**Background**

Workshops that assemble small round housings drive M2.5 screws into the side of each housing by hand. The work is slow and the tightness varies. They need an automatic screw fastening machine with two stations on its own wheeled stand, so that one station can be loaded while the other works.

**Goals**

- Drive pan-head screws (ISO 7045 M2.5, 4 to 8 mm long) radially, anywhere round the part, 15 to 35 mm above its foot. Tighten them to 0.4 N m.
- Drive one screw every 4 s at each station, meeting each hole within 0.3 mm.
- Let either station run while the other is switched off.
- Put the part's seat 900 to 1,150 mm above the floor, for a standing operator.

**Constraints**

- Part: up to 1 kg and 44 to 56 mm high. Its foot fits a 58 mm bore and has a 4.1 mm locating hole 24 mm off the axis. It is loaded upright with one hand.
- Screws arrive loose in bags.
- Floor space: 1,450 mm wide and 1,050 mm deep at most. Mass with the stand: 180 kg at most.
- The right-hand end under the stand's top stays free of legs for at least 350 mm, for the buyer's parts drawer.
- Supply: 230 V single phase, 1,000 W, and air at 5 bar. Dry indoor use.
- An emergency stop at each station stops both, and no driving head may drop. The buyer guards the work zone.
- Volume: 120 a year. It is a middle-priced product, so cost counts, but not ahead of reliable screwdriving.
- The maker is a small machine builder. Its largest milling table takes work 1,100 mm long and 400 mm wide, and moulds or casting patterns do not pay at this volume.

## Design

**Getting at the side of the part**

The part is loaded upright, but its screws go in from the side. I can send a driver in horizontally or lay the part down. A vertical driver picks screws from a feeder without turning over, so I lay the part down. A fixed horizontal nest would save one axis. However, a 1 kg part with its centre of mass about 26 mm above its foot could tip out of a 6 mm pocket before the clamp closed. So each table gets a cradle that tilts 90 degrees either way and a nest that rotates.

Next I ask whether one head can serve both tables. For one screw, 100 mm out and back at 600 mm/s takes 0.33 s. About 110 mm of vertical strokes at 300 mm/s takes 0.37 s. An 8 mm screw of 0.45 pitch needs 18 turns, or 1.07 s at 1,000 rpm. That is 1.8 s before any starting, stopping or picking. A shared head has only 2 s per screw and must also cross 620 mm between nests. I use two heads.

The heads run in X along one beam, and the tables run in Y beneath it. That brings the nest forward to the operator, 338 mm ahead of the bits. With the part laid toward the operator, the highest screw row lies 46 mm ahead of the tilt axis, so Y needs 384 mm, and I give it 400. X must cover the nest at 310 mm and the pick point at 410 mm from the middle. Its range is 75 to 425 mm, and with both heads fully inward 46 mm remains between their covers for hoses.

**What the screw pushes against**

The driver floats 6 mm on a short rail against a spring of 1.4 mm wire, 10 mm across, with 11 coils. At 5.6 N/mm, compressed 9 to 15 mm, it gives 50 to 84 N. With about 9 N of floating weight, the bit presses with 93 N at most within that travel.

- **Clamp.** On the 35 mm row, 93 N and the part's weight tip the part with 3.5 N m. A 25 mm swing cylinder with a 16 mm rod would pull 290 mm² × 0.5 MPa = 145 N, which resists with 145 × 29 mm = 4.2 N m. That margin is thin, and it is gone at 4 bar, where the pressure switch still lets the station run. Normal work lifts the float only about 2 mm, which needs 2.7 N m. I use a 32 mm cylinder on the same rod: even at 4 bar, 603 mm² × 0.4 MPa × 29 mm = 7.0 N m. It pinches twice as hard, so each station has a socket at the back for the buyer's guard switch. Its controller must close the clamp only with that guard shut, and reverse it if the guard opens during the stroke; that logic isn't in the model yet.
- **Tilt.** 93 N × 46 mm = 4.3 N m, against 6 N m rated from a 10:1 planetary reducer.
- **Rotate.** A radial screw pushes through the axis, so a 2 N m stepper drives the nest directly. A crossed roller bearing takes the tipping load, and a flexible coupling keeps that load off the motor.
- **Z.** A 0.9 N m stepper on a 10 mm lead gives about 500 N at 90% efficiency. The screw can run back, so the motor has a 1 N m brake. Even 30 N of hanging weight needs only 0.05 N m.
- **X and Y.** A ball screw of the same lead would have to turn at 3,600 rpm for 600 mm/s, too fast for a stepper. A toothed belt on a 20-tooth pulley moves 60 mm a turn, and 1.2 N m gives 126 N. A 10 kg table accelerated at 8 m/s² needs 80 N.

**Holding a short screw**

A blow-feed hose is quick, but a 4 mm screw is only 6.1 mm long overall, with a 5 mm head, and can tilt and jam in it. I use a bought rotary feeder at each end and lift the screw by vacuum. A stainless sleeve takes the whole head in a 5.1 mm pocket and slides back as the screw goes in. Its spring starts at 3.5 N. Even the ejector's full vacuum lifts the sleeve with only about 33 mm² × 0.088 MPa = 2.9 N, so the sleeve stays out. The bit's 4 mm shank draws out through the sleeve's 4.2 mm bore, so a worn bit is changed with the driver in place.

**A frame that fits the milling table**

A welded frame milled as one would be 990 by 778 mm, too wide for our machine. I bolt the frame from 6063 extrusions and 6061 cross members instead, so that only its 990 mm beam and the 778 mm Y beds need milled rail seats. On each, the seats and a shoulder for the master rail are cut in one set-up. Seven sections cover the side profiles, front panel, beds, bed covers, columns, beam and beam cover. One section serves both columns, and one serves both side profiles.

The carriages and most plates of the heads and cradles are 6061, milled from plate in two set-ups where possible. The lids, rear panel and chain brackets are laser cut, and bent where needed. Nozzles, sleeves, nest hubs and pivot pins are turned. Dowels locate the driver clamps, the nozzle hangers, and the uprights and cheeks of the cradles.

The trolley's rails are 40 by 50 mm steel tube of 1.5 mm wall, welded to legs of 40 mm square tube. The legs stand at the left end and near the middle, which leaves 400 mm clear at the right. The two right-hand feet of the 120 kg machine stand on a side rail, which, with the weight evenly shared, puts about 310 N on the rear top rail, 400 mm beyond the leg. That is 124 N m on 3,860 mm³, or 32 MPa. The end sags about 0.8 mm, but heads and tables stand on one base and move together.

**Wires, air and fitting order**

The electrics sit on a floor plate inside the 150 mm high base, under three lids. Each station has its own controller board, supplies and main switch. Beam wiring climbs inside the hollow columns to two drag chains on the beam. Two more chains feed the cradles. Air reaches the clamps through dump valves, and drives an ejector in each head that draws the nozzle's vacuum.

The trolley comes first, then the base built round its wired floor, the Y modules and the cradles. The beam goes on with the left column and is propped until the right column is on. Heads, feeders, lids and the Y chains follow. A cradle's swing frame comes out once its leads and tubes are detached, its shaft screw and pivot knob are released and the outer upright is off.

**Against the brief**

- Screw range: met. The 4 to 8 mm screws fit the sleeve, the Y travel covers every height from 15 to 35 mm, and the nest turns a full circle.
- Torque: the driver's clutch covers 0.3 to 1.6 N m, so 0.4 N m can be set. Its scatter there isn't shown and has to be measured.
- Cycle of 4 s: 1.8 s of bare motion leaves room; to be tested.
- Hole within 0.3 mm: to be tested. Fifteen arcminutes of reducer play is 0.13 mm at the part's surface, and 0.2 degrees of slack round the locating pin is 0.10 mm there. A full step of a 200-step motor is 0.3 mm of belt, so accuracy rests on microstepping without encoders. The driving push also twists the beam, because the bit hangs 170 mm ahead of the rail seats. That twist has to be worked out before release.
- Independent stations: met, apart from the shared stop circuit and the mains and air inlets.
- Seat height: met at 1,017 mm, within 900 to 1,150 mm.
- Part size and one-hand loading: the pocket and pin fit the foot, and the clamp's straight stroke covers 44 to 56 mm: the pad lands after 29 to 17 mm, and the stroke is straight from 15 to 30 mm. Met.
- Loose screws: met by the feeders' hoppers.
- Floor space: met, at about 1,285 mm of 1,450 mm over the feeder leads and 950 mm of 1,050 mm with the castor pedals turned outward.
- Mass: 155 kg estimated against 180 kg, so met on paper.
- Drawer space: met, 400 mm beyond the middle leg where 350 mm is asked. The lower frame runs beneath it, and its levelling studs reach 200 mm above the floor, or 230 mm when screwed right up for rolling, so the drawer must hang above that.
- Power: rated 1,000 W at 230 V, but the supplies could deliver 1,306 W together. Real demand has to be worked out for both stations together, and then tested.
- Air at 5 bar: to be tested. At the end of the float's travel the clamp needs 2.0 bar at its cylinder, where a 25 mm one would need 4.2 bar.
- Stops: both buttons lie in series and set the Z brakes, which hold 1 N m against 0.05 N m; met.
- Milling table: met. The longest section, the beam cover, is 1,040 mm of 1,100 mm, and none is wider than 150 mm of 400 mm.
- Cost: not costed. No made part needs a mould or casting pattern, but the parts and seven extrusion dies must be priced for 120 machines a year before release.
- Dry indoor use: met. Apart from the heads' springs, the steel we make up is painted, galvanised, blackened or stainless.

Several weak spots stay open. The tilt axis has no brake, and a stop vents the clamp, so a tilted part may then come loose. Each clamp must keep its pulling air through a stop or a power cut, with a hand release. The tilt then needs no brake: by its weight the 1.15 kg rotate motor, 77 mm below the axis, turns the cradle with 0.9 N m at most, and a stop screw ends any turn with the part still held. The clamp stands higher than the raised bit, so the controller must tilt the cradle before the table goes under the beam, an interlock still to be written. If the float runs out of travel, Z can push 500 N. That is 23 N m at the tilt axis, beyond the reducer's 12 N m peak, so a switch on the float must end the stroke first: an 8 mm screw that fails to bite would lift it 2 + 8 = 10 mm.

**A housing that could leave its nest**

Two needs are still missed, and the model that follows has a remedy for neither. To keep each clamp's air, I have to choose a piloted check valve for the pulling port, and find room on the cradle for it, its pilot tube and a release that a hand can reach with the part tilted. The float's switch has to fit the 13 mm between the slide and float plates and trip between 2 and 6 mm of lift, and its lead has to follow the 100 mm Z stroke. Both hold up the machine's release, because a 1 kg housing could be dropped or levered out.

design.py (build123d, millimetres) builds the pieces and their assembly, and ends with product, the parts list, where each made piece names the folder of its shop programs. Part 1 of 5:

FILE: design.py
"""Twin-station screw fastening robot on its trolley: two heads (X, Z) over two tables (Y) with tilt-and-rotate cradles."""

import math
from collections import defaultdict
from contextlib import contextmanager
from itertools import pairwise
from typing import NamedTuple

from build123d import *


RIGHT, LEFT, BACK, FRONT, UP, DOWN = (1, 0, 0), (-1, 0, 0), (0, 1, 0), (0, -1, 0), (0, 0, 1), (0, 0, -1)
BOTH = (1, -1)
SIDES = {1: "right", -1: "left"}
CUT = Mode.SUBTRACT
STANDING = (Align.CENTER, Align.CENTER, Align.MIN)
HANGING = (Align.CENTER, Align.CENTER, Align.MAX)

# ---------------------------------------------------------------- screws
PITCH = {3: 0.5, 4: 0.7, 5: 0.8, 6: 1.0, 8: 1.25, 12: 1.75}
CLEARANCE = {3: 3.4, 4: 4.5, 5: 5.5, 6: 6.6}
COUNTERBORE = {3: 6.5, 4: 8, 5: 9.5, 6: 11}
HEADS = {"Cap": {3: (5.5, 3, 2.5), 4: (7, 4, 3), 5: (8.5, 5, 4), 6: (10, 6, 5)},  # across, high, key
         "Button": {3: (5.7, 1.65, 2), 4: (7.6, 2.2, 2.5), 5: (9.5, 2.75, 3)},
         "Countersunk": {3: (6.72, 1.86, 2), 5: (11.2, 3.1, 3)},
         "Set": {3: (3, 0, 1.5), 4: (4, 0, 2)}}
STANDARDS = {"Cap": "ISO4762", "Button": "ISO7380", "Countersunk": "ISO10642", "Set": "ISO4026"}
NUTS = {4: (7, 3.2), 6: (10, 5.2), 12: (18, 10.8)}  # across flats, high
WASHERS = {4: (4.3, 12, 1), 6: (6.4, 12, 1.6)}  # ISO 7093 and ISO 7089
CLINCH_NUTS = {3: (4.2, 6.3, 1.5), 4: (5.4, 7.9, 2)}  # shank, across, high
LEAD_IN, EDGE_BREAK = 0.5, 0.3  # cut edges that a hand meets are broken
JOURNAL_GRIP, HUB_GRIP = 0.006, 0.012  # k5 journals, small and large
DOWEL_GRIP, DOWEL_PLAY, REAM_STOCK = 0.01, 0.02, 0.2


def aim(point, way):
    """A place at the point with its z axis along the way."""
    return Plane(origin=point, x_dir=BACK if abs(way[0]) == 1 else RIGHT, z_dir=way).location


class Bolts(NamedTuple):
    """A pattern of screws. Each seat lies on the joint face with z toward the head; grip is what the screw clamps."""
    kind: str
    d: int
    length: int
    grip: float
    seats: list

    def at(self, *frames):
        return self._replace(seats=[frame * seat for frame in frames for seat in self.seats])


def bolts(kind, d, length, grip, way, points):
    return Bolts(kind, d, length, grip, [aim(point, way) for point in points])


def dowels(way, points, d=4, length=12, pressed=6):
    """A pattern of pins; the way leads from the joint face into the piece that they are pressed in."""
    return bolts("Dowel", d, length, pressed, way, points)


def corners(x, y, z=0):
    return [(i * x / 2, j * y / 2, z) for i in BOTH for j in BOTH]


# ---------------------------------------------------------------- trolley (z = 0 on the floor)
TUBE, RAIL_H, TUBE_WALL, TUBE_R = 40, 50, 1.5, 3
TROLLEY_W, TROLLEY_D, TROLLEY_Y = 1000, 880, 420
TROLLEY_H, TROLLEY_SHEET, TROLLEY_INSET = 610, 1.5, 8
CHASSIS_W, CHASSIS_X, CHASSIS_Z = 950, -25, 90  # the lower frame is shorter on the cantilevered side
LEG_X, LEG_H = (-480, 80), TROLLEY_H - CHASSIS_Z - 2 * RAIL_H
LEVELLER_X, CASTOR_X, CASTOR_PLATE, CASTOR_PLATE_T, WHEEL_D = (-430, 412), (-318, 300), 90, 8, 62
CASTOR_H, CASTOR_TRAIL = CHASSIS_Z - CASTOR_PLATE_T, 24
CASTOR_BOLTS = bolts("Cap", 6, 10, 3, DOWN, corners(60, 60))

# ---------------------------------------------------------------- base (origin: middle of its lower front edge)
FOOT_H = 28.5
BASE = Pos(0, 0, TROLLEY_H + TROLLEY_SHEET + FOOT_H)
HALF_W, BASE_H, BASE_FRONT, BASE_BACK = 495, 150, 52, 830
SIDE_T, WALL, LEDGE_W, LEDGE_T, FLOOR_LEDGE = 30, 4, 20, 8, 6  # inside of the profile
INNER_W = HALF_W - SIDE_T
T_SLOT_Z, T_MOUTH, T_LIP, T_WIDTH, T_DEPTH = (50, 132), 8.2, 3, 16, 12  # takes slot-8 T-nuts
DECK_T, DECK_HALF_W, LID_END, LID_GAP = 3, 484, 550, 0.3
DECK_Z = BASE_H - DECK_T
CROSS_W, CROSS_H, CROSS_Y = 40, 30, (72, 441, 810)
CROSS_Z = DECK_Z - CROSS_H
CROSS_PLACES = [Pos(0, y, 0) for y in CROSS_Y]
SHEET, BEND_R, BRACKET_T, FLOOR_FLANGE = 2, 2, 3, 24
FLOOR_FRONT = BASE_FRONT + 8  # the gap behind the front panel takes its earth lug, but no finger
FLOOR_Z = FLOOR_LEDGE + SHEET
NOSE_Y, NOSE_Z, SLOPE, PANEL_FLANGE, PANEL_FLANGE_T = -17, (76, 94, 119), 32, 26, 6
SLOPE_TOP_Y = NOSE_Y + (BASE_H - NOSE_Z[2]) / math.tan(math.radians(SLOPE))
SLOPE_ROW = Pos(0, NOSE_Y, NOSE_Z[2]) * Rot(SLOPE, 0, 0) * Pos(0, 28, 0)
FACE_ROW = aim((0, 0, 34), FRONT)
BUTTON_X, STOP_X, PENDANT_X, BUZZER_X, RESET_X, ROCKER_X = (225, 288, 414), 351, 98, 237, 300, 376
BUTTON_D, STOP_D, RESET_D, ROCKER_CUT, PENDANT_CUT = 19, 22, 16, (22, 28), (19, 11)
FOOT_X, FOOT_Y = 476, (82, 800)
CROSS_BOLTS = bolts("Cap", 5, 30, 22, UP, corners(2 * INNER_W - LEDGE_W, 20, CROSS_Z))
PANEL_BOLTS = bolts("Cap", 5, 45, CROSS_W, BACK, [(x, -CROSS_W / 2, 134) for x in (-430, 0, 430)])
REAR_TOP_BOLTS = bolts("Button", 4, 10, SHEET, BACK, [(x, CROSS_W / 2, 134) for x in (-400, -130, 130, 400)])
REAR_SILL_BOLTS = bolts("Button", 4, 8, SHEET, BACK, [(x, BASE_BACK, 21) for x in (-430, 0, 430)])
FLOOR_BOLTS = {s: bolts("Button", 4, 12, FLOOR_LEDGE, DOWN, [(s * (INNER_W - LEDGE_W / 2), y, FLOOR_LEDGE) for y in (130, 440, 750)]) for s in BOTH}
SIDE_LID_BOLTS = {s: bolts("Countersunk", 3, 8, DECK_T, UP, [(s * 407, 0, DECK_Z)]) for s in BOTH}
MIDDLE_LID_BOLTS = bolts("Countersunk", 3, 8, DECK_T, UP, [(s * 95, 0, DECK_Z) for s in BOTH])
END_CAP_SPOTS = [(49, 130), (49, 12), (-10, 106), (7, 7)]
END_CAP_BOLTS = {s: bolts("Button", 3, 8, SHEET, (s, 0, 0), [(s * HALF_W, y, z) for y, z in END_CAP_SPOTS]) for s in BOTH}
PENDANT_BOLTS = bolts("Cap", 3, 6, 1, UP, [(s * 12.5, 0, 0) for s in BOTH])  # DE-9 screw spacing

# ---------------------------------------------------------------- electrics: on the floor of the base, reached through three lids and the rear panel
DRIVER_SIZE, DRIVER_X, DRIVER_Y = (34, 104, 76), {"tilt": 120, "rotate": 167, "Y": 214, "X": 323, "Z": 370}, 530
DRIVER_PLACES = [Pos(s * x, DRIVER_Y, FLOOR_Z) for s in BOTH for x in DRIVER_X.values()]
DRIVER_BOLTS = bolts("Cap", 4, 8, 3, UP, [(0, s * 57, 0) for s in BOTH])
MOTOR_SUPPLY_SIZE, MOTOR_SUPPLY_AT = (115, 215, 30), (370, 280)
LOGIC_SUPPLY_SIZE, LOGIC_SUPPLY_AT = (97, 99, 30), (62, 300)
TOOL_SUPPLY_SIZE, TOOL_SUPPLY_AT = (85, 180, 45), (190, 325)
MOTOR_SUPPLY_PLACES, TOOL_SUPPLY_PLACES, LOGIC_SUPPLY_PLACES = ([Pos(s * x, y, FLOOR_Z) for s in BOTH] for x, y in (MOTOR_SUPPLY_AT, TOOL_SUPPLY_AT, LOGIC_SUPPLY_AT))
SUPPLY_BOLTS = bolts("Button", 4, 5, SHEET, DOWN, corners(50, 150))  # LRS-350 case: screws enter 3 at most
LOGIC_SUPPLY_BOLTS = bolts("Button", 3, 5, SHEET, DOWN, [(0, s * 27.5, 0) for s in BOTH])  # LRS-75 case
BOARD_SIZE, BOARD_AT, BOARD_HOLES, STANDOFF_H = (150, 100, 1.6), (190, 170), corners(138, 88), 10
BOARD_PLACES = [Pos(s * BOARD_AT[0], BOARD_AT[1], FLOOR_LEDGE + STANDOFF_H) for s in BOTH]
BOARD_BOLTS = bolts("Cap", 3, 6, BOARD_SIZE[2], UP, BOARD_HOLES)
BOARD_PLUGS = {**{f"{axis} driver": (22 * k - 44, 42) for k, axis in enumerate(DRIVER_X)}, **{f"{axis} home": (-68, 26 - 13 * k) for k, axis in enumerate(DRIVER_X)},
               "start": (-55, -42), "pause": (-45, -42), "home": (-35, -42), "stop": (-25, -42), "feeder": (-13, -42), "screwdriver": (0, -42), "ejector": (14, -42),
               "valve": (27, -42), "buzzer": (37, -42), "supply": (52, -42), "pendant": (68, 20), "guard": (68, -10)}
DRIVER_PLUGS = {"signals": (-48, -18), "supply": (-12, 8), "motor": (14, 48)}
HARNESS_X, HARNESS_Z, MOTOR_D, MAINS_D, POWER_D, SIGNAL_D, CORE_D, TUBE_D, SUPPLY_TUBE_D = 88, 111, 6, 5, 4, 3, 1.6, 4, 8
LEAD, GREY, AIR, EARTH = "black rubber", "#b9b9b6 plastic", "#3b7fd0 plastic", "#9acd32 plastic"
DIN_Y, DIN_L = 720, 300  # TS35 rail to EN 60715
DIN_PLACE = Pos(0, DIN_Y, FLOOR_Z)
DIN_BOLTS = bolts("Button", 4, 6, 1, UP, [(s * (DIN_L / 2 - 8), 0, 0) for s in BOTH])
DIN_MODULES = {"Stop circuit supply": ([-112], (35, 90, 58)), "Safety relay": ([-80], (22.5, 90, 95)), "Contactor": ([-43, 4], (45, 75, 85)),
               "Terminal block": ([58], (60, 50, 45)), "Earth block": ([110], (40, 50, 45))}
VALVE_AT, DUMP_VALVE_AT, PRESSURE_SWITCH_AT = (70, 500), (42, 500), (14, 500)
VALVE_PLACES, DUMP_VALVE_PLACES, PRESSURE_SWITCH_PLACES = ([Pos(s * x, y, FLOOR_Z) for s in BOTH] for x, y in (VALVE_AT, DUMP_VALVE_AT, PRESSURE_SWITCH_AT))
VALVE_BOLTS = bolts("Cap", 3, 30, 26, UP, [(0, s * 20, 0) for s in BOTH])
EARTH_BOLTS = {name: bolts("Cap", 4, 6, 1, way, [spot]) for name, way, spot in (
    ("floor", UP, (60, 785, FLOOR_Z)), ("rear panel", FRONT, (60, BASE_BACK, 95)), ("front panel", BACK, (0, BASE_FRONT, 17)),
    ("frame", BACK, (CROSS_PLACES[1] * REAR_TOP_BOLTS.seats[2]).position))}
EARTH_BOLTS["deck"] = bolts("Button", 4, 5, 1, DOWN, [(0, 775, DECK_Z)])
EARTH_BOLTS |= {f"{side} side": Bolts("Cap", 4, 6, 1, [Pos(s * (INNER_W - LEDGE_W / 2), 640, CROSS_Z) * Rot(0, 0, 90 + 90 * s)]) for s, side in SIDES.items()}
FLOOR_NUTS = (DRIVER_BOLTS.at(*DRIVER_PLACES), DIN_BOLTS.at(DIN_PLACE), VALVE_BOLTS.at(*VALVE_PLACES, *DUMP_VALVE_PLACES, *PRESSURE_SWITCH_PLACES),
              EARTH_BOLTS["floor"], REAR_SILL_BOLTS, *FLOOR_BOLTS.values())
REAR_Z, FAN_X, FEEDER_SOCKET_X, GUARD_SOCKET_X, AIR_INLET_X, INLET_CUT, BULKHEAD_D = 73, 380, 150, 100, -200, (28, 48), 16
REAR_ROW = aim((0, BASE_BACK + SHEET, REAR_Z), BACK)
FAN_PLACES = [aim((s * FAN_X, BASE_BACK, REAR_Z), BACK) for s in BOTH]
FAN_BOLTS = bolts("Button", 4, 8, SHEET, UP, corners(71.5, 71.5))  # 80 mm fan
GROMMET_HOLE, BUSH_HOLE = 34, 8
CRADLE_LEADS = {"tilt": (MOTOR_D, -10, 0), "rotate": (MOTOR_D, -3.8, 6), "close": (TUBE_D, 1.5, -3), "open": (TUBE_D, 5.8, 5),
                "rotate home": (SIGNAL_D, 10, -5), "tilt home": (SIGNAL_D, 10, 0)}  # diameter, and place in the deck's seal

# ---------------------------------------------------------------- motors and guides
MOTOR_W, MOTOR_L, Z_MOTOR_L, MOTOR_PILOT, MOTOR_HOLES = 57, 78, 91, 38.1, 47.14  # NEMA 23
SHAFT_D, SHAFT_L, SHAFT_FLAT = 8, 21, 3.5
ROTOR_D, ROTOR_Z = 34, (-52, -12)
PILOT_BORE = MOTOR_PILOT + 0.1
MOTOR_BOLTS = bolts("Cap", 4, 12, 5.5, DOWN, corners(MOTOR_HOLES, MOTOR_HOLES))


class Guide(NamedTuple):
    rail_w: float
    rail_h: float
    pitch: float
    block_w: float
    block_l: float
    height: float
    holes: tuple
    hole_depth: float


MGN15, MGN12 = Guide(15, 10, 40, 32, 58.8, 16, (25, 25), 4), Guide(12, 8, 25, 27, 34.7, 13, (20, 15), 3.5)
MGN12H = MGN12._replace(block_l=45.4, holes=(20, 20))  # the float's long block
TIP_ROOM = 0.5  # under the screws in the blocks' blind M3 holes


def rail_bolts(guide, holes):
    return bolts("Cap", 3, 10, guide.rail_h - 4.5, UP, [(0, (k - (holes - 1) / 2) * guide.pitch, 0) for k in range(holes)])


def block_bolts(guide, length):
    return bolts("Cap", 3, length, length - guide.hole_depth + TIP_ROOM, UP, corners(*guide.holes, guide.height))


# ---------------------------------------------------------------- belt axes (z = 0 on the rail seats, y toward the motor)
RAIL_GAUGE, WEB_T, TROUGH_W, TROUGH_H = 60, 7, 28, 3
RAIL_EDGE, SHOULDER_W, SHOULDER_H, SEAT_STOCK = (RAIL_GAUGE + MGN15.rail_w) / 2, 3, 2, 0.5  # the master rail lies against a milled shoulder
PULLEY_TEETH, BELT_PITCH, PULLEY_D, PULLEY_FLANGE, BELT_W, BELT_T = 20, 3, 18.34, 24, 15, 1.2  # HTD 3M
PULLEY_HUB, IDLER_SLOT = 5, (12, 5.5)
PULLEY_LOCKS = [bolts("Set", 3, 8, 8, FRONT, [(0, -SHAFT_FLAT, -PULLEY_HUB / 2)]).at(Rot(0, 0, a)) for a in (0, 90)]  # one on each flat of the shaft
BUFFER_D, BUMPER_D, BUMPER_L, OVERTRAVEL = 8, 10, 14, 2  # the controller's limits lie the overtravel inside the buffers
IDLER_WASHER, IDLER_NUT = (5.3, 15, 1.2), (13, 6)
IDLER_RELIEF, X_RELIEF_END, Y_RELIEF_END = 2, -18, -65  # the carriages pass over the idler's flange, anywhere in its slot, while the buffers give
SWITCH_SIZE = (26, 10, 12)  # it senses at the end away from its screw; steel flags pass about 2 above it
SWITCH_BOLTS = bolts("Cap", 3, 12, 8.5, UP, [(6, 0, 0)])
BUMPER_STUD = bolts("Set", 4, 6, 0, UP, [(0, 0, 0)])
BELT_CLAMP_BOLTS = bolts("Cap", 3, 10, 4.5, UP, [(5, s * 12, MGN15.height) for s in BOTH])


class BeltAxis(NamedTuple):
    idler: float
    motor: float
    switch: Location


# ---------------------------------------------------------------- Y modules
MODULE_X, MODULE_W, MODULE_TOP, BED_WALL_H, COVER_LIP, COVER_LIP_Z = 267.5, 125, 27, 5, 6, 15
MODULES = {s: Pos(s * MODULE_X, 0, BASE_H + WEB_T) for s in BOTH}
TABLE_Y, Y_TRAVEL, Y_CARRIAGE_L, Y_CARRIAGE_W, Y_CARRIAGE_TOP = 160, 400, 150, 152, 33
Y_RAIL_L, Y_RAIL_HOLES, Y_MIDDLE = 560, 14, TABLE_Y + Y_TRAVEL / 2
Y_RAILS = [Pos(s * RAIL_GAUGE / 2, Y_MIDDLE, 0) for s in BOTH]
Y_BLOCKS = [Pos(*spot) for spot in corners(RAIL_GAUGE, 80)]
Y_AXIS = BeltAxis(CROSS_Y[0], 720, Pos(0, 123, -TROUGH_H) * Rot(0, 0, -90))
Y_STOP_SIZE, Y_BUMPER = (28, 18, 24), aim((0, 0, 19), BACK)
Y_STOPS = [[Pos(k * RAIL_GAUGE / 2, Y_MIDDLE + s * ((Y_TRAVEL + Y_CARRIAGE_L) / 2 + BUMPER_L), 0) * Rot(0, 0, 90 + 90 * s) for k in BOTH] for s in (-1, 1)]
Y_STOP_BOLTS = bolts("Cap", 4, 16, 10, UP, [(s * 8.5, -7, 0) for s in BOTH])
Y_LEAD_HOLE = (0, 98)
Y_FLAG_BOLTS = bolts("Cap", 5, 6, 0, DOWN, [(0, -29, MGN15.height)])
BED_BOLTS = bolts("Cap", 5, 20, WEB_T + DECK_T, UP, [(s * 52, -8, -WEB_T - DECK_T) for s in BOTH])
END_PLATE_PLACES = [Pos(0, BASE_FRONT, 0), Pos(0, BASE_BACK, 0) * Rot(0, 0, 180)]
BED_END_BOLTS = bolts("Button", 3, 8, SHEET, FRONT, [(s * 44, 0, -3) for s in BOTH])
COVER_END_BOLTS = bolts("Button", 3, 8, SHEET, FRONT, [(s * (MODULE_W - COVER_LIP) / 2, 0, 22) for s in BOTH])
TABLE_BOLTS = bolts("Cap", 5, 16, 5, UP, corners(140, 110, Y_CARRIAGE_TOP))

# ---------------------------------------------------------------- columns and beam
COLUMN_T, COLUMN_Y, COLUMN_WALL, COLUMN_END = 25, (632, 756), 7, 8
BEAM_Z, BEAM_H, BEAM_SEAT_Y, BEAM_RIB = 601, 102, 668, 12
BEAM_TOP, BEAM_BACK = BEAM_Z + BEAM_H / 2, COLUMN_Y[1] - SHEET
COLUMN_CHAMBERS = [(COLUMN_Y[0] + COLUMN_END, BEAM_SEAT_Y - WALL / 2), (BEAM_SEAT_Y + WALL / 2, COLUMN_Y[1] - COLUMN_END)]
X_COVER_H, X_COVER_T = 79, 10
X_COVER_WALL, X_COVER_RIB = 3, (13, 21)
DUCT_Y, DUCT_W, DUCT_H, DUCT_Z = 714, 44, 28, (88, 560)  # cable windows
COLUMN_BOLTS = {s: bolts("Cap", 6, 16, COLUMN_WALL, (s, 0, 0), [(s * HALF_W, y, z) for y in (654, 694, 734) for z in T_SLOT_Z]) for s in BOTH}
COLUMN_DOWELS = {s: dowels((-s, 0, 0), [(s * HALF_W, 654, 105), (s * HALF_W, 734, 22)], d=6, pressed=5) for s in BOTH}
BEAM_BOLTS = {s: bolts("Cap", 5, 20, COLUMN_WALL, (s, 0, 0), [(s * HALF_W, y, BEAM_Z + k * 44.5) for y in (681, 742) for k in BOTH]) for s in BOTH}
X_COVER_BOLTS = {s: bolts("Button", 4, 16, X_COVER_T, FRONT, [(s * (HALF_W + 15), COLUMN_Y[0], BEAM_Z + k * 17) for k in BOTH]) for s in BOTH}
BEAM_COVER_BOLTS = bolts("Button", 3, 8, SHEET, BACK, [(x, BEAM_BACK, BEAM_Z + k * 45) for x in (-440, -150, 150, 440) for k in BOTH])
COLUMN_CAP_PLACES = {s: Pos(s * (HALF_W + COLUMN_T / 2), sum(COLUMN_Y) / 2, BEAM_TOP) for s in BOTH}
COLUMN_CAP_BOLTS = bolts("Button", 3, 8, SHEET, UP, [(0, s * 58, 0) for s in BOTH])
REGULATOR_PLACE, REGULATOR_AXIS = Pos(-HALF_W - 14, COLUMN_Y[1], 95), (-10, 24, 0)
REGULATOR_BOLTS = bolts("Cap", 4, 8, 2, BACK, [(0, 0, z) for z in (78, 90)])
BEAM_FRAMES = {s: Plane(origin=(0, BEAM_SEAT_Y, BEAM_Z), x_dir=(0, 0, -s), z_dir=FRONT).location for s in BOTH}
X_RANGE, X_CARRIAGE_L, X_CARRIAGE_TOP, X_RAIL_L, X_RAIL_HOLES = (75, 425), 100, 60, 920, 23
X_RAILS = [Pos(s * RAIL_GAUGE / 2, 0, 0) for s in BOTH]
X_AXES = {s: BeltAxis(38, 464, Pos(s * 33, 467, 0) * Rot(0, 0, 90 + 90 * s)) for s in BOTH}
X_STOP_FACE, LONG_BUMPER_L = X_RANGE[0] - X_CARRIAGE_L / 2 - BUMPER_L, HALF_W - X_RANGE[1] - X_CARRIAGE_L / 2
X_STOP_BOLTS = bolts("Cap", 4, 16, 10, UP, corners(36, 12))
X_BUMPERS = [aim((k * 7, X_STOP_FACE, 26), BACK) for k in BOTH]
COLUMN_BUMPERS = {s: [BEAM_FRAMES[s] * rail * aim((0, HALF_W, 23), FRONT) for rail in X_RAILS] for s in BOTH}
X_FLAG_BOLTS = {s: bolts("Button", 4, 6, 0, DOWN, [(s * 41, 42, MGN15.height)]) for s in BOTH}
X_LEAD_HOLE = (484, 567)

# ---------------------------------------------------------------- heads (origin: face of the back plate, lower edge, middle)
HEAD_X, HEAD_DROP, Z_TRAVEL, FLOAT_TRAVEL = {1: 78, -1: 100}, {1: 12, -1: 0}, 100, 6
HEAD_W, HEAD_H, HEAD_FRONT, HEAD_BACK, OVERHANG_Z, HOOD_T, HOOD_R, HOOD_SLOT, HOOD_LIP = 104, 313, -64, 105, 236, 1.5, 18, (64, 107), 20
BACK_PLATE_T, PLATE_T = 10, 8
HEAD_Y, HEAD_Z = BEAM_SEAT_Y - X_CARRIAGE_TOP - BACK_PLATE_T, 495
HOOD_INSIDE = HEAD_W / 2 - HOOD_T
HOOD_NOTCH = (30, 113)  # behind the driver: the float's guide rises into it while the buffer gives
BACK_PLATE_TAPER = (1, 18)  # a side, long: it leads the cover on, and stays clear of its welded corners
HOSE_HOLE, HOSE_HOLE_D = (32, 285), 24
BIT_Y, TIP_Z = -100, -70
SCREW_X, SCREW_Y, SCREW_D, SCREW_LEAD, BALL_NUT_D, BALL_NUT_FLANGE = 16, -30, 12, 10, 24, 8
SCREW_AXIS = Pos(SCREW_X, SCREW_Y, 0)
FOOT_PLATE_Z, NUT_BLOCK_Z, THRUST_BLOCK_Z, MOTOR_PLATE_Z, COUPLING_Z = (2, 10), (113, 141), (155, 173), (205, 213), (180, 204)
THRUST_BEARING, FOOT_BEARING = (8, 22, 14), (8, 19, 6)  # bore, outside, width: a 708A pair and a 698
CAP_NIP = 0.1  # the pair stands proud of its block, so that the cap preloads it
Z_RAIL_X, Z_RAIL_L, Z_RAIL_HOLES, FLOAT_RAIL_L = -22, 174, 7, 66
Z_RAIL = aim((Z_RAIL_X, 0, 97.5), FRONT)
Z_BLOCKS = [aim((Z_RAIL_X, 0, z), FRONT) for z in (130.5, 165.5)]
Z_RAIL_DOWELS = dowels(BACK, [(Z_RAIL_X - MGN12.rail_w / 2 - 2, 0, z) for z in (22, 172)], pressed=BACK_PLATE_T)  # the rail is pushed against them
Z_SWITCH = aim((Z_RAIL_X - 6, 0, 196), FRONT) * Rot(0, 0, 180)  # the flag passes 1 above it, and reaches its middle 7 before the buffer
Z_FLAG_PLACE, Z_FLAG_SIZE = Pos(-26, -MGN12.height, MOTOR_PLATE_Z[0] - BUMPER_L), (20, 20, 12)
Z_FLAG_BOLTS = bolts("Button", 3, 6, HOOD_T, UP, [(s * 5, -14, 0) for s in BOTH])
Z_BUFFER = aim((-10, SCREW_Y, MOTOR_PLATE_Z[0]), DOWN)
DEPTH_STOP, DEPTH_BUFFER, EAR_Z, FOOT_RIB = (-42, -51), (12, 4), 123, (-39, 38)  # buffer: high, threaded; rib: inner face, top
SLIDE_Y = -47
SLIDE_FACE = SLIDE_Y - PLATE_T
FLOAT_Y = SLIDE_FACE - MGN12.height
FLOAT_FACE = FLOAT_Y - PLATE_T
FLOAT_RAIL, FLOAT_BLOCK = aim((0, SLIDE_FACE, 75), FRONT), aim((0, SLIDE_FACE, 79), FRONT)
FLOAT_W, FLOAT_STOP_Z, SEAT_Z, COLLAR_Z, HANGER_W, HANGER_Z = 54, (31, 41), (41, 49), (50, 65), 18, (-28, -18)
SPRING_AT, SPRING_D, SPRING_WIRE, SPRING_COILS, SPRING_FREE, SPRING_FITTED = (21, -72), 10, 1.4, 11, 37, 28  # 50 to 84 N
NECK_D, SLIT, DRIVER_TOP, BOOT_H, NUT_BLOCK_WALL = 32, 4, 230, 22, -7
NOZZLE_D, NOZZLE_END, NOZZLE_SHANK, NOZZLE_SHANK_L, NOZZLE_BORE, NOZZLE_FLATS, PORT_Z = 18, -47, 12, 6, 8.5, 16, -34
NOZZLE_TOP = HANGER_Z[0] + NOZZLE_SHANK_L
BIT_SHANK, BIT_D, BIT_NECK, BIT_SETBACK = 4, 3, 34, 4  # the point lies inside the sleeve
SLEEVE_D, SLEEVE_PLAY, SLEEVE_BORE, SLEEVE_TRAVEL, SLEEVE_COLLAR_Z = 6.5, 0.04, BIT_SHANK + 0.2, 6, (-39, -37.5)
HEAD_POCKET = (5.1, 3.5)  # ISO 7045 M2.5 pan head, 5.0 x 2.1
GUIDE_FLANGE, GUIDE_SPIGOT, SEAL_D, SEAL_DEPTH = 2, 3, 5.7, 1.3
SLEEVE_SPRING_D, SLEEVE_SPRING_WIRE, SLEEVE_SPRING_COILS, SLEEVE_SPRING_FREE = 8, 0.5, 5, 24  # 3.5 to 5.3 N, more than the vacuum lifts
SLEEVE_SPRING_FITTED = NOZZLE_TOP - GUIDE_SPIGOT - SLEEVE_COLLAR_Z[1]
HEAD_BOLTS = bolts("Cap", 5, 16, 5, FRONT, [(i * 43, BACK_PLATE_T, BEAM_Z - HEAD_Z + k * 49) for i in BOTH for k in BOTH])
FOOT_PLATE_BOLTS = bolts("Cap", 4, 12, 5, BACK, [(-44.5, 0, FOOT_RIB[1] - 6), *[(x, 0, sum(FOOT_PLATE_Z) / 2) for x in (-44.5, SCREW_X)]])
FOOT_PLATE_DOWELS = dowels(BACK, [(x, 0, sum(FOOT_PLATE_Z) / 2) for x in (-33, 28)])
THRUST_BLOCK_BOLTS = bolts("Cap", 5, 16, 5, BACK, [(x, 0, sum(THRUST_BLOCK_Z) / 2) for x in (SCREW_X - 7, SCREW_X + 7)])
THRUST_BLOCK_DOWELS = dowels(BACK, [(SCREW_X + s * 16, 0, sum(THRUST_BLOCK_Z) / 2) for s in BOTH])
MOTOR_PLATE_BOLTS = bolts("Cap", 4, 12, 5, BACK, [(x, 0, sum(MOTOR_PLATE_Z) / 2) for x in (1, 31)])
MOTOR_PLATE_DOWELS = dowels(BACK, [(SCREW_X + s * 7, 0, sum(MOTOR_PLATE_Z) / 2) for s in BOTH])
THRUST_CAP_BOLTS = bolts("Cap", 3, 8, 3, UP, [(SCREW_X + s * 15, SCREW_Y, THRUST_BLOCK_Z[1]) for s in BOTH])
BALL_NUT_BOLTS = Bolts("Button", 4, 16, BALL_NUT_FLANGE, [Rot(0, 0, a) * Pos(16, 0, NUT_BLOCK_Z[1]) for a in (30, 150, 210, 330)])  # low heads leave the buffer its stroke
SLIDE_BOLTS = bolts("Cap", 4, 12, 4, FRONT, [(x, SLIDE_Y, z) for x in (Z_RAIL_X, 37) for z in (119, 135)])
FLOAT_STOP_BOLTS = bolts("Cap", 3, 10, 4.5, BACK, [(x, SLIDE_FACE, sum(FLOAT_STOP_Z) / 2) for x in (16, 25)])
FLOAT_PIN_X, FLOAT_PIN_Z, FLOAT_SLOT = -19.5, 88, (9, 4)  # the float's upper stop; its slot: wide, deep
FLOAT_END_PIN = dowels(BACK, [(FLOAT_PIN_X, SLIDE_FACE, FLOAT_PIN_Z)], d=8, length=24, pressed=PLATE_T)
SEAT_BOLTS = bolts("Cap", 4, 16, PLATE_T, BACK, [(s * 13, FLOAT_FACE, sum(SEAT_Z) / 2) for s in BOTH])
COLLAR_BOLTS = bolts("Cap", 4, 16, PLATE_T, BACK, [(s * 19, FLOAT_FACE, sum(COLLAR_Z) / 2) for s in BOTH])
COLLAR_DOWELS = dowels(BACK, [(s * 12, FLOAT_FACE, sum(COLLAR_Z) / 2) for s in BOTH])
PINCH_BOLTS = bolts("Cap", 4, 20, 12, RIGHT, [(-SLIT / 2, BIT_Y - 23.5, sum(COLLAR_Z) / 2)])
HANGER_BOLTS = bolts("Cap", 4, 12, 4, FRONT, [(0, FLOAT_FACE, z) for z in (17.5, 27.5)])
HANGER_DOWELS = dowels(BACK, [(0, FLOAT_FACE, z) for z in (9, 36)])
SPRING_BOLTS = bolts("Cap", 4, 45, FLOAT_STOP_Z[1] - FLOAT_STOP_Z[0] + SPRING_FITTED + WASHERS[4][2], DOWN, [(*SPRING_AT, SEAT_Z[0])])
NOZZLE_LOCK = bolts("Set", 3, 6, 0, FRONT, [(0, BIT_Y - NOZZLE_SHANK / 2 - 6, HANGER_Z[0] + 3)])
NOZZLE_PORTS = [aim((s * NOZZLE_FLATS / 2, 0, PORT_Z), (s, 0, 0)) for s in BOTH]
ARCHES = {1: [(-71, 5, 294), (-76, -58, 318), (-68, -88, 322)], -1: [(70, 5, 305), (70, -48, 342), (48, -72, 352)]}
ARCH_FOOT, FILTER_D, FILTER_L, UNION_L = {1: (-14, -102, 296), -1: (8, -94, 310)}, 15, 36, 26
SLACK_X, SLACK_Y, SLACK_Z = 34, (22, 40, 97), (272, 306)  # the tubes' loop under the overhang: its front, the ejector's ports, its back
ELBOW_TURN = {1: 30, -1: 150}
TIES = [(0, BIT_Y - 26, 105), (0, BIT_Y - 21.5, 218)]
HOOD_BOLTS = {s: bolts("Button", 3, 6, HOOD_T, (s, 0, 0), [(s * HOOD_INSIDE, BACK_PLATE_T / 2, 22 + 88 * k) for k in range(4)]) for s in BOTH}
CHAIN_ARM_BOLTS = bolts("Button", 4, 10, BRACKET_T, BACK, [(s * 12, BACK_PLATE_T, 246) for s in BOTH])

# ---------------------------------------------------------------- cradles (origin: where the tilt and rotate axes cross; x outward)
NEST_X, TILT_Z, TILT_RANGE, TILT_RATIO = 310, 366, 90, 10
CRADLES = {s: Pos(s * NEST_X, TABLE_Y, TILT_Z) * Rot(0, 0, 90 - 90 * s) for s in BOTH}
TABLE_X, TABLE_D, TABLE_Z, TABLE_GRID = (-201, 52), 160, (-176, -166), [(x, s * y) for x in (-170, -145, -70, -30) for y in (28, 52) for s in BOTH]
CRADLE_W, INNER_UPRIGHT_X, OUTER_UPRIGHT_X, INNER_CHEEK_X, OUTER_CHEEK_X = 60, (-136, -124), (52, 64), (-109, -97), (40, 50)
SWING_Z, CHEEK_TOP, REBATE, BOSS_X = (-38, -28), 24, 2, -122
REDUCER_W, REDUCER_L, REDUCER_PILOT, REDUCER_SHAFT, REDUCER_SHAFT_L, KEY_W, KEYWAY_TO = 60, 92, 40, 14, 34, 5, 9.3  # key to DIN 6885
CARRIER_D, CARRIER_Z, SUN_D = 42, (-39, -26), 5
REDUCER_PLACE = aim((INNER_UPRIGHT_X[0], 0, 0), RIGHT)
PIVOT_BEARING, HUB_BEARING, PAD_BEARING = (10, 26, 8), (30, 41, 5), (6, 19, 6)  # 6000, crossed rollers, 626
NEST_D, NEST_Z, NEST_POCKET, NEST_HOLE, HUB_FLANGE_D, HUB_FLANGE_Z, HUB_SPIGOT = 68, (-6, 17), (58, 6), 16, 64, -12, 26
HUB_NECK, HUB_TOP, HUB_CHAMBER, HUB_COUPLING_Z, STUB_L = 33, 8, (21, -1), -26, 20  # the coupling lies inside the hub
CLAMP_REACH, CLAMP_STROKE, CLAMP_SWING, RISER_W, RISER_TOP = 65, 30, 90, 45, 16
SWING_STROKE, PART_H = 15, 52  # the rod swings in the first half of its stroke and then pulls straight, on a part 44 to 56 high
CLAMP_AXIS = Pos(-CLAMP_REACH, 0, 0)
CYLINDER_Z, CLAMP_ROD_D, ARM_Z, ARM_END, LINK_Z, PAD_D, PAD_Z = (40, 83), 16, (117, 133), 45, (99, 107), 46, (84, 97)
CYLINDER_BORE, CYLINDER_FLOOR, PISTON_Z, PISTON_SEAT, CAM_D, CAM_PIN_D, CAM_PIN_Z = 32, 20, (54, 60), 14, 11, 2, 52
CYLINDER_PORTS = [aim((-19, 0, 74), LEFT), aim((-RISER_W / 2, 8, 33), LEFT)]
INNER_UPRIGHT_BOLTS = bolts("Cap", 5, 16, 5, DOWN, [(sum(INNER_UPRIGHT_X) / 2, s * 22, TABLE_Z[1]) for s in BOTH])
INNER_UPRIGHT_DOWELS = dowels(DOWN, [(sum(INNER_UPRIGHT_X) / 2, s * 12, TABLE_Z[1]) for s in BOTH])
OUTER_UPRIGHT_BOLTS = bolts("Cap", 5, 16, 5, RIGHT, [(TABLE_X[1], y, sum(TABLE_Z) / 2) for y in (-22, 0, 22)])
OUTER_UPRIGHT_DOWELS = dowels(LEFT, [(TABLE_X[1], s * 11, sum(TABLE_Z) / 2) for s in BOTH])
REDUCER_FLANGE = 9
REDUCER_BOLTS = bolts("Countersunk", 5, 20, INNER_UPRIGHT_X[1] - INNER_UPRIGHT_X[0], UP, corners(MOTOR_HOLES, MOTOR_HOLES))  # flush heads in the upright
TILT_STOP_BOLTS = bolts("Cap", 5, 10, 0, RIGHT, [(INNER_UPRIGHT_X[1], 0, 26)])
PIVOT_BOLTS = bolts("Button", 4, 8, 0, RIGHT, [(OUTER_UPRIGHT_X[1], i * 11.4, k * 11.4) for i in BOTH for k in BOTH])
INNER_CHEEK_BOLTS = bolts("Cap", 4, 16, 6, LEFT, [(INNER_CHEEK_X[1] - REBATE, s * 16, sum(SWING_Z) / 2) for s in BOTH])
OUTER_CHEEK_BOLTS = bolts("Cap", 4, 12, 5, RIGHT, [(OUTER_CHEEK_X[0] + REBATE, s * 25, sum(SWING_Z) / 2) for s in BOTH])  # the heads stand 1 proud: the rear one is the tilt flag
INNER_CHEEK_DOWELS = dowels(RIGHT, [(INNER_CHEEK_X[1] - REBATE, 0, sum(SWING_Z) / 2)])
OUTER_CHEEK_DOWELS = dowels(LEFT, [(OUTER_CHEEK_X[0] + REBATE, 0, sum(SWING_Z) / 2)])
SHAFT_LOCK = bolts("Cap", 4, 20, 20 + REDUCER_SHAFT / 2 - CHEEK_TOP, UP, [(-105, 0, CHEEK_TOP)])
PIN_LOCK = bolts("Cap", 4, 32, 32 + PIVOT_BEARING[0] / 2 - CHEEK_TOP, UP, [(sum(OUTER_CHEEK_X) / 2, 0, CHEEK_TOP)])
HUB_LOCKS = [bolts("Set", 4, 8, 8 + (SHAFT_D - HUB_SPIGOT) / 2, FRONT, [(0, -HUB_SPIGOT / 2, (HUB_CHAMBER[1] + HUB_TOP) / 2)]).at(Rot(0, 0, a)) for a in (0, 90)]
HUB_BEARING_BOLTS = bolts("Button", 5, 8, 0, UP, corners(34, 34, SWING_Z[1]))
NEST_KEY = dowels(DOWN, [(0, 24, NEST_Z[0])], length=28)  # it clocks the nest, and the part by a 4.1 hole, to 0.2 degrees
NEST_BOLTS = Bolts("Cap", 4, 16, 11, [Rot(0, 0, a) * Pos(20, 0, NEST_Z[0]) for a in (60, 180, 300)])
HOME_FLAG_BOLTS = bolts("Button", 4, 5, 0, DOWN, [(27, 0, HUB_FLANGE_Z)])
ROTATE_SWITCH = Pos(29, 0, SWING_Z[1]) * Rot(0, 0, -90)
RISER_BOLTS = bolts("Cap", 5, 16, 5, DOWN, [(0, s * 10, SWING_Z[1]) for s in BOTH])
CYLINDER_BOLTS = bolts("Cap", 3, 30, CYLINDER_Z[0] - RISER_TOP, UP, corners(34, 34, RISER_TOP))
ARM_BOLTS = bolts("Cap", 6, 16, 6, UP, [(0, 0, ARM_Z[0] + 4)])
LINK_BOLTS = bolts("Cap", 5, 20, 12, UP, [(0, 35, LINK_Z[1])])
PAD_BOLTS = bolts("Cap", 6, 16, PAD_BEARING[2], DOWN, [(0, CLAMP_REACH, PAD_Z[1])])
SENSOR_PLATE_X, SENSOR_PLATE_Z = (52, 75), -17
SENSOR_PLATE_BOLTS = bolts("Button", 3, 8, BRACKET_T, UP, [(58, s * 10, 0) for s in BOTH])
SENSOR_PLATE_PLACES = {s: aim((0, s * CRADLE_W / 2, SENSOR_PLATE_Z), (0, s, 0)) for s in BOTH}
TILT_SWITCH, TILT_SWITCH_L = Pos(64, 0, BRACKET_T), 23  # the steel flag passes 1.5 from its end, the cheek 2.5


# ---------------------------------------------------------------- cable chains (origin: between the fixed bracket's screws; the bend points to +x)
class Chain(NamedTuple):
    name: str
    pitch: float
    radius: float
    links: int
    still: int  # links that never leave the ground, drawn as one with the fixed bracket
    closing: int  # the pin at which the two halves are snapped together


X_CHAIN, Y_CHAIN = Chain("X", 20, 52, 29, 9, 20), Chain("Y", 30, 48, 22, 6, 14)
CHAIN_W, CHAIN_H, CHAIN_SIDE, CHAIN_LUG, CHAIN_PIN, CHAIN_PLAY, CHAIN_LIFT, CHAIN_END, CHAIN_FOOT = 35, 22, 2.5, 17, 11, 0.2, 1, 18, 2
CHAIN_AXIS, CHAIN_SWING = CHAIN_LIFT + CHAIN_H / 2, (-1, 37)
X_CHAIN_Y, X_CHAIN_START, CHAIN_ARM_W = 724, 55, 40
BEAM_WINDOW, BEAM_WINDOW_Y = (84, 34), X_CHAIN_Y - 5
X_CHAIN_PLACES = {s: Pos(s * X_CHAIN_START, X_CHAIN_Y, BEAM_TOP) * Rot(0, 0, 90 - 90 * s) for s in BOTH}
CHAIN_ARM_Z = BEAM_TOP + CHAIN_LIFT + 2 * X_CHAIN.radius - HEAD_Z
EJECTOR_PLACE = Pos(0, 50, CHAIN_ARM_Z)
Y_CHAIN_X, Y_CHAIN_ENDS, GROMMET_Y = 64, (568, 230), 608
Y_CHAIN_PLACES = {s: Pos(s * Y_CHAIN_X, Y_CHAIN_ENDS[0], BASE_H) * Rot(0, 0, -90) for s in BOTH}
CHAIN_POST_Y, CHAIN_POST_W, CHAIN_POST_Z = Y_CHAIN_ENDS[1] - TABLE_Y, 20, BASE_H + CHAIN_LIFT + 2 * Y_CHAIN.radius - TILT_Z
CHAIN_POST_T, CHAIN_POST_FOOT = 4, 40
CHAIN_POST_BOLTS = bolts("Button", 4, 10, CHAIN_POST_T, UP, [(x, 0, TABLE_Z[1]) for x in (-180, -169)])
CHAIN_BOLTS = bolts("Button", 3, 6, CHAIN_FOOT, UP, [(0, s * 9, 0) for s in BOTH])

# ---------------------------------------------------------------- feeders (origin: top of the shelf, side of the base, plane of the bits)
SHELF_Z, SHELF_X, SHELF_D, SHELF_T = 326, (-105, 125), 168, 10
FEEDERS = {s: Pos(s * HALF_W, HEAD_Y + BIT_Y, SHELF_Z) * Rot(0, 0, 90 - 90 * s) for s in BOTH}
POST_Y, POST_W, POST_T, POST_BOTTOM, POST_SLOTS, POST_SLOT_L, GUSSET_T = 482, 124, 12, 20 - SHELF_Z, 94, 34, 4
POSTS = {s: Pos(s * HALF_W, POST_Y, SHELF_Z) * Rot(0, 0, 90 - 90 * s) for s in BOTH}
FEEDER_X, FEEDER_W, FEEDER_H, FEEDER_STEP, PICK_X = (-100, 105), 128, 149, (-21, 73), -85
POST_BOLTS = bolts("Cap", 6, 25, POST_T + WASHERS[6][2], RIGHT, [(0, s * POST_SLOTS / 2, z - SHELF_Z) for s in BOTH for z in T_SLOT_Z])
GUSSET_BOLTS = {s: bolts("Cap", 4, 12, GUSSET_T, (0, s, 0), [(POST_T / 2, s * POST_W / 2, -28 - 15 * k) for k in range(3)]) for s in BOTH}
SHELF_BOLTS = bolts("Cap", 5, 16, 4.5, UP, [(POST_T / 2, s * 24, -SHELF_T) for s in BOTH])
FENCE_H, FENCE_X = 27, (SHELF_X[0], -79)
FENCE_BOLTS = bolts("Cap", 5, 16, 5, DOWN, [(-90, s * 75, 0) for s in BOTH])
FENCE_LOCKS = {s: bolts("Button", 4, 25, 25 - (SHELF_D - FEEDER_W) / 2, (0, s, 0), [(-86, s * SHELF_D / 2, 21)]) for s in BOTH}
JACK_X, JACK_Z = (113, 125), 20
JACK_BOLTS = bolts("Cap", 5, 16, 5, DOWN, [(sum(JACK_X) / 2, s * 11, 0) for s in BOTH])


# ================================================================ features
def outline(*points):
    """A closed sketch; a third number rounds that corner."""
    with BuildSketch() as sketch:
        Polygon(*[point[:2] for point in points], align=None)
        for x, y, radius in (point for point in points if len(point) == 3):
            fillet(sketch.vertices().sort_by_distance((x, y, 0))[0], radius)
    return sketch.sketch


def symmetric(*points):
    """An outline from its right half."""
    return outline(*points, *[(-x, *rest) for x, *rest in reversed(points)])


def panel(u0, u1, v0, v1, radius=0):
    return outline(*[(u, v, radius) if radius else (u, v) for u, v in ((u0, v0), (u1, v0), (u1, v1), (u0, v1))])


def window(u, v, width, height, radius=0):
    return panel(u - width / 2, u + width / 2, v - height / 2, v + height / 2, radius)


def slots(spots, length, width, angle=0):
    with BuildSketch() as sketch:
        with Locations(*spots):
            SlotOverall(length, width, rotation=angle)
    return sketch.sketch


def hexagon(flats):
    with BuildSketch() as sketch:
        RegularPolygon(flats / 2, 6, major_radius=False)
    return sketch.sketch


def along_x(sketch, a, b, mode=Mode.ADD):
    extrude(Plane.YZ.offset(a) * sketch, b - a, dir=RIGHT, mode=mode)


def along_y(sketch, a, b, mode=Mode.ADD):
    extrude(Plane.XZ.offset(-a) * sketch, b - a, dir=BACK, mode=mode)


def along_z(sketch, a, b, mode=Mode.ADD, at=Pos()):
    extrude(Plane(at).offset(a) * sketch, b - a, dir=Plane(at).z_dir, mode=mode)


def turned(*points):
    """A body of revolution about z from (radius, z) corners."""
    revolve(Plane.XZ * outline(*points), Axis.Z)


def block(x0, x1, y0, y1, z0, z1, mode=Mode.ADD):
    with Locations(((x0 + x1) / 2, (y0 + y1) / 2, (z0 + z1) / 2)):
        Box(abs(x1 - x0), abs(y1 - y0), abs(z1 - z0), mode=mode)


def boss(d, z0, z1, *places, mode=Mode.ADD):
    with Locations(*[place * Pos(0, 0, z0) for place in places or [Pos()]]):
        Cylinder(d / 2, z1 - z0, align=STANDING, mode=mode)


def bore(d, z0, z1, *places):
    boss(d, z0, z1, *places, mode=CUT)


def seat(d, depth, place):
    """A fitted bore with a lead-in at its mouth."""
    bore(d, -depth, 0, place)
    with Locations(place):
        Cone(d / 2, d / 2 + LEAD_IN, LEAD_IN, align=HANGING, mode=CUT)


def clearance_holes(pattern, sunk=0):
    bore(CLEARANCE[pattern.d], 0, pattern.grip, *pattern.seats)
    if sunk:
        bore(COUNTERBORE[pattern.d], pattern.grip, pattern.grip + sunk, *pattern.seats)


def countersunk_holes(pattern):
    across, high, _ = HEADS[pattern.kind][pattern.d]
    clearance_holes(pattern)
    with Locations(*[place * Pos(0, 0, pattern.grip) for place in pattern.seats]):
        Cone(pattern.d / 2, across / 2, high, align=HANGING, mode=CUT)


def reamed_holes(pattern, d, reach, through, places):
    """Through a wall of the given thickness, or blind with room under the pin."""
    bore(d, -(through or reach + 1), 0, *places)
    if not through:
        bore(pattern.d - REAM_STOCK, -reach - 1.6, 0, *places)


def press_holes(pattern, through=0):
    reamed_holes(pattern, pattern.d - DOWEL_GRIP, pattern.grip, through, [place * Rot(180, 0, 0) for place in pattern.seats])


def slip_holes(pattern, through=0):
    reamed_holes(pattern, pattern.d + DOWEL_PLAY, pattern.length - pattern.grip, through, pattern.seats)


def clinch_holes(pattern):
    bore(CLINCH_NUTS[pattern.d][0], -SHEET, 0, *pattern.seats)


def tapped_holes(pattern, through=0):
    """Threads through a wall of the given thickness, or blind with the tap drill running on below them."""
    pitch = PITCH[pattern.d]
    depth = through or pattern.length - pattern.grip + 2 * pitch
    bore(pattern.d, -depth, 0, *pattern.seats)
    if not through:
        bore(pattern.d - pitch, -depth - 3 * pitch, 0, *pattern.seats)


# ================================================================ trolley
def trolley_tube(length, height, mitred):
    """Box tube along x, centred; mitres leave the side toward +y the longer."""
    with BuildPart() as tube:
        along_x(window(0, 0, TUBE, height, TUBE_R), -length / 2, length / 2)
        along_x(window(0, 0, TUBE - 2 * TUBE_WALL, height - 2 * TUBE_WALL, TUBE_R - TUBE_WALL), -length / 2, length / 2, CUT)
        if mitred:
            along_z(symmetric((length / 2 - 1.5 * TUBE, -TUBE), (length / 2 + TUBE / 2, TUBE)), -height, height, Mode.INTERSECT)
    return tube.part


def make_top_rail():
    return trolley_tube(TROLLEY_W, RAIL_H, True)


def make_side_rail():
    return trolley_tube(TROLLEY_D, RAIL_H, True)


def make_middle_rail():
    return trolley_tube(TROLLEY_D - 2 * TUBE, RAIL_H, False)

def make_bottom_rail():
    with BuildPart() as rail:
        add(trolley_tube(CHASSIS_W, RAIL_H, True))
        bore(13, -RAIL_H / 2, RAIL_H / 2, *[Pos(x - CHASSIS_X, 0, 0) for x in LEVELLER_X])
    return rail.part


def make_trolley_leg():
    return trolley_tube(LEG_H, TUBE, False)


def make_trolley_top():
    with BuildPart() as top:
        along_z(window(0, 0, TROLLEY_W - 2 * TROLLEY_INSET, TROLLEY_D - 2 * TROLLEY_INSET, 3), 0, TROLLEY_SHEET)
        chamfer(top.edges().group_by(Axis.Z)[-1], EDGE_BREAK)
    return top.part


def make_castor_plate():
    with BuildPart() as plate:
        along_z(window(0, 0, CASTOR_PLATE, CASTOR_PLATE, 4), 0, CASTOR_PLATE_T)
        tapped_holes(CASTOR_BOLTS, CASTOR_PLATE_T)
    return plate.part


# ================================================================ base
def side_profile(side):
    """Hollow extrusion with two T-slots outside, and ledges inside for floor, cross members and deck."""
    outer, inner, ledge, rebate = (side * x for x in (HALF_W, INNER_W, INNER_W - LEDGE_W, DECK_HALF_W))
    with BuildPart() as profile:
        along_y(outline((ledge, 0), (outer, 0, 1), (outer, BASE_H, 1), (rebate, BASE_H), (rebate, DECK_Z), (inner, DECK_Z),
                        (inner, CROSS_Z), (ledge, CROSS_Z), (ledge, CROSS_Z - LEDGE_T), (inner, CROSS_Z - LEDGE_T, 2),
                        (inner, FLOOR_LEDGE), (ledge, FLOOR_LEDGE)), BASE_FRONT, BASE_BACK)
        for z0, z1, skin in ((8, 38, WALL), (42, 58, T_DEPTH + WALL), (62, 120, WALL), (124, 143, T_DEPTH + WALL)):
            along_y(panel(inner + side * WALL, outer - side * skin, z0, z1, 2), BASE_FRONT, BASE_BACK, CUT)
        for z in T_SLOT_Z:
            block(outer, outer - side * T_LIP, BASE_FRONT, BASE_BACK, z - T_MOUTH / 2, z + T_MOUTH / 2, CUT)
            block(outer - side * T_LIP, outer - side * T_DEPTH, BASE_FRONT, BASE_BACK, z - T_WIDTH / 2, z + T_WIDTH / 2, CUT)
        along_x(window(DUCT_Y, DUCT_Z[0], DUCT_W, DUCT_H, 6), inner, outer, CUT)
        screws = CROSS_BOLTS.at(*CROSS_PLACES)
        tapped_holes(screws._replace(seats=[place for place in screws.seats if place.position.X * side > 0]), LEDGE_T)
        bore(8, 0, 9, *[Pos(side * FOOT_X, y, 0) for y in FOOT_Y])  # M8 for the feet
        clearance_holes(FLOOR_BOLTS[side])
        tapped_holes(EARTH_BOLTS[f"{SIDES[side]} side"], LEDGE_T)
        press_holes(COLUMN_DOWELS[side], WALL)
    return profile.part


def make_right_side_profile():
    return side_profile(1)


def make_left_side_profile():
    return side_profile(-1)


def make_cross_member():
    with BuildPart() as bar:
        block(0.5 - INNER_W, INNER_W - 0.5, -CROSS_W / 2, CROSS_W / 2, CROSS_Z, DECK_Z)
        clearance_holes(CROSS_BOLTS, sunk=8)
        clearance_holes(PANEL_BOLTS)
        for pattern in (REAR_TOP_BOLTS, MIDDLE_LID_BOLTS, *SIDE_LID_BOLTS.values()):
            tapped_holes(pattern)
        tapped_holes(BED_BOLTS.at(*MODULES.values()))
        bore(22, CROSS_Z, DECK_Z, *[Pos(s * MODULE_X, 0, 0) for s in BOTH])  # room for the idler's nut
    return bar.part


def make_floor():
    top = FLOOR_LEDGE + FLOOR_FLANGE
    with BuildPart() as floor:
        along_x(outline((FLOOR_FRONT, top), (FLOOR_FRONT, FLOOR_LEDGE, BEND_R + SHEET), (BASE_BACK, FLOOR_LEDGE, BEND_R + SHEET), (BASE_BACK, top),
                        (BASE_BACK - SHEET, top), (BASE_BACK - SHEET, FLOOR_Z, BEND_R), (FLOOR_FRONT + SHEET, FLOOR_Z, BEND_R), (FLOOR_FRONT + SHEET, top)),
                1 - INNER_W, INNER_W - 1)
        along_z(slots([(x, 150) for x in range(-72, 73, 12)], 90, 5, 90), FLOOR_LEDGE, FLOOR_Z, CUT)  # air inlet
        clearance_holes(SUPPLY_BOLTS.at(*MOTOR_SUPPLY_PLACES, *TOOL_SUPPLY_PLACES))
        clearance_holes(LOGIC_SUPPLY_BOLTS.at(*LOGIC_SUPPLY_PLACES))
        for pattern in FLOOR_NUTS:
            clinch_holes(pattern)
        bore(4.2, -STANDOFF_H, 0, *BOARD_BOLTS.at(*BOARD_PLACES).seats)  # self-clinching standoffs
    return floor.part


def make_deck():
    """The fixed part of the top: a strip under each Y module, and a bridge that anchors the chains."""
    inner, outer, front, back = MODULE_X - MODULE_W / 2, MODULE_X + MODULE_W / 2, BASE_FRONT + 0.5, BASE_BACK - 0.5
    with BuildPart() as deck:
        along_z(symmetric((inner, LID_END), (inner, front), (outer, front), (outer, back)), DECK_Z, BASE_H)
        tapped_holes(EARTH_BOLTS["deck"], DECK_T)
        for s in BOTH:  # openings under the Y modules and behind the chains
            along_z(window(s * MODULE_X, Y_AXIS.motor - 4, MOTOR_W + 5, MOTOR_W + 13, 3), DECK_Z, BASE_H, CUT)
            along_z(window(s * MODULE_X, Y_AXIS.idler, IDLER_NUT[0] + 1, 20, 1), DECK_Z, BASE_H, CUT)  # keeps the idler's nut from turning
            bore(BUSH_HOLE, DECK_Z, BASE_H, Pos(s * MODULE_X + Y_LEAD_HOLE[0], Y_LEAD_HOLE[1], 0))
            bore(GROMMET_HOLE, DECK_Z, BASE_H, Pos(s * Y_CHAIN_X, GROMMET_Y, 0))
            tapped_holes(CHAIN_BOLTS.at(Y_CHAIN_PLACES[s]), DECK_T)
            clearance_holes(BED_BOLTS.at(*CROSS_PLACES).at(MODULES[s]))
    return deck.part


def make_middle_lid():
    half = MODULE_X - MODULE_W / 2 - LID_GAP
    with BuildPart() as lid:
        along_z(panel(-half, half, BASE_FRONT + 0.5, LID_END - LID_GAP, 1), DECK_Z, BASE_H)
        countersunk_holes(MIDDLE_LID_BOLTS.at(*CROSS_PLACES[:2]))
    return lid.part


def make_side_lid():
    with BuildPart() as lid:
        along_z(panel(MODULE_X + MODULE_W / 2 + LID_GAP, DECK_HALF_W - 0.5, BASE_FRONT + 0.5, BASE_BACK - 0.5, 1), DECK_Z, BASE_H)
        countersunk_holes(SIDE_LID_BOLTS[1].at(*CROSS_PLACES))
    return lid.part


def nose_outline():
    return outline((BASE_FRONT, 0), (BASE_FRONT, BASE_H), (SLOPE_TOP_Y, BASE_H, 8), (NOSE_Y, NOSE_Z[2], 8),
                   (NOSE_Y, NOSE_Z[1], 8), (0, NOSE_Z[0], 8), (0, 0, 2))


def make_front_panel():
    flange = BASE_FRONT - PANEL_FLANGE_T
    with BuildPart() as front:
        along_x(nose_outline(), -HALF_W, HALF_W)
        along_x(outline((BASE_FRONT, PANEL_FLANGE), (BASE_FRONT, BASE_H - PANEL_FLANGE), (flange, BASE_H - PANEL_FLANGE),  # inside
                        (flange, BASE_H - WALL, 2), (SLOPE_TOP_Y + WALL * math.tan(math.radians(SLOPE / 2)), BASE_H - WALL, 4),
                        (NOSE_Y + WALL, NOSE_Z[2] - WALL * math.tan(math.radians(45 - SLOPE / 2)), 4), (NOSE_Y + WALL, 110), (-6, 110, 3), (-6, 102, 3),
                        (NOSE_Y + WALL, 102), (NOSE_Y + WALL, NOSE_Z[1] + 1.6, 4), (WALL, NOSE_Z[0] + 1.6, 12), (WALL, 11), (11, 11, 3), (11, WALL),
                        (flange, WALL, 2), (flange, PANEL_FLANGE)), -HALF_W, HALF_W, CUT)
        for s in BOTH:
            bore(BUTTON_D + 0.5, -WALL - 1, 1, *[Pos(s * x, 0, 0) * SLOPE_ROW for x in BUTTON_X], Pos(s * BUZZER_X, 0, 0) * FACE_ROW)
            bore(STOP_D + 0.5, -WALL - 1, 1, Pos(s * STOP_X, 0, 0) * SLOPE_ROW)  # IEC 60947-5-1 panel hole
            bore(RESET_D + 0.2, -WALL, 0, Pos(s * RESET_X, 0, 0) * FACE_ROW)
            along_z(window(s * ROCKER_X, 0, *ROCKER_CUT, 2), -WALL, 0, CUT, FACE_ROW)
            along_z(window(s * PENDANT_X, 0, *PENDANT_CUT, 2), -WALL, 0, CUT, FACE_ROW)
            tapped_holes(PENDANT_BOLTS.at(Pos(s * PENDANT_X, 0, 0) * FACE_ROW), WALL)
            tapped_holes(END_CAP_BOLTS[s])
        tapped_holes(PANEL_BOLTS.at(CROSS_PLACES[0]), PANEL_FLANGE_T)
        tapped_holes(EARTH_BOLTS["front panel"], PANEL_FLANGE_T)
    return front.part


def make_end_cap():
    with BuildPart() as cap:
        along_x(nose_outline(), 0, SHEET)
        clearance_holes(END_CAP_BOLTS[1].at(Pos(-HALF_W, 0, 0)))
    return cap.part
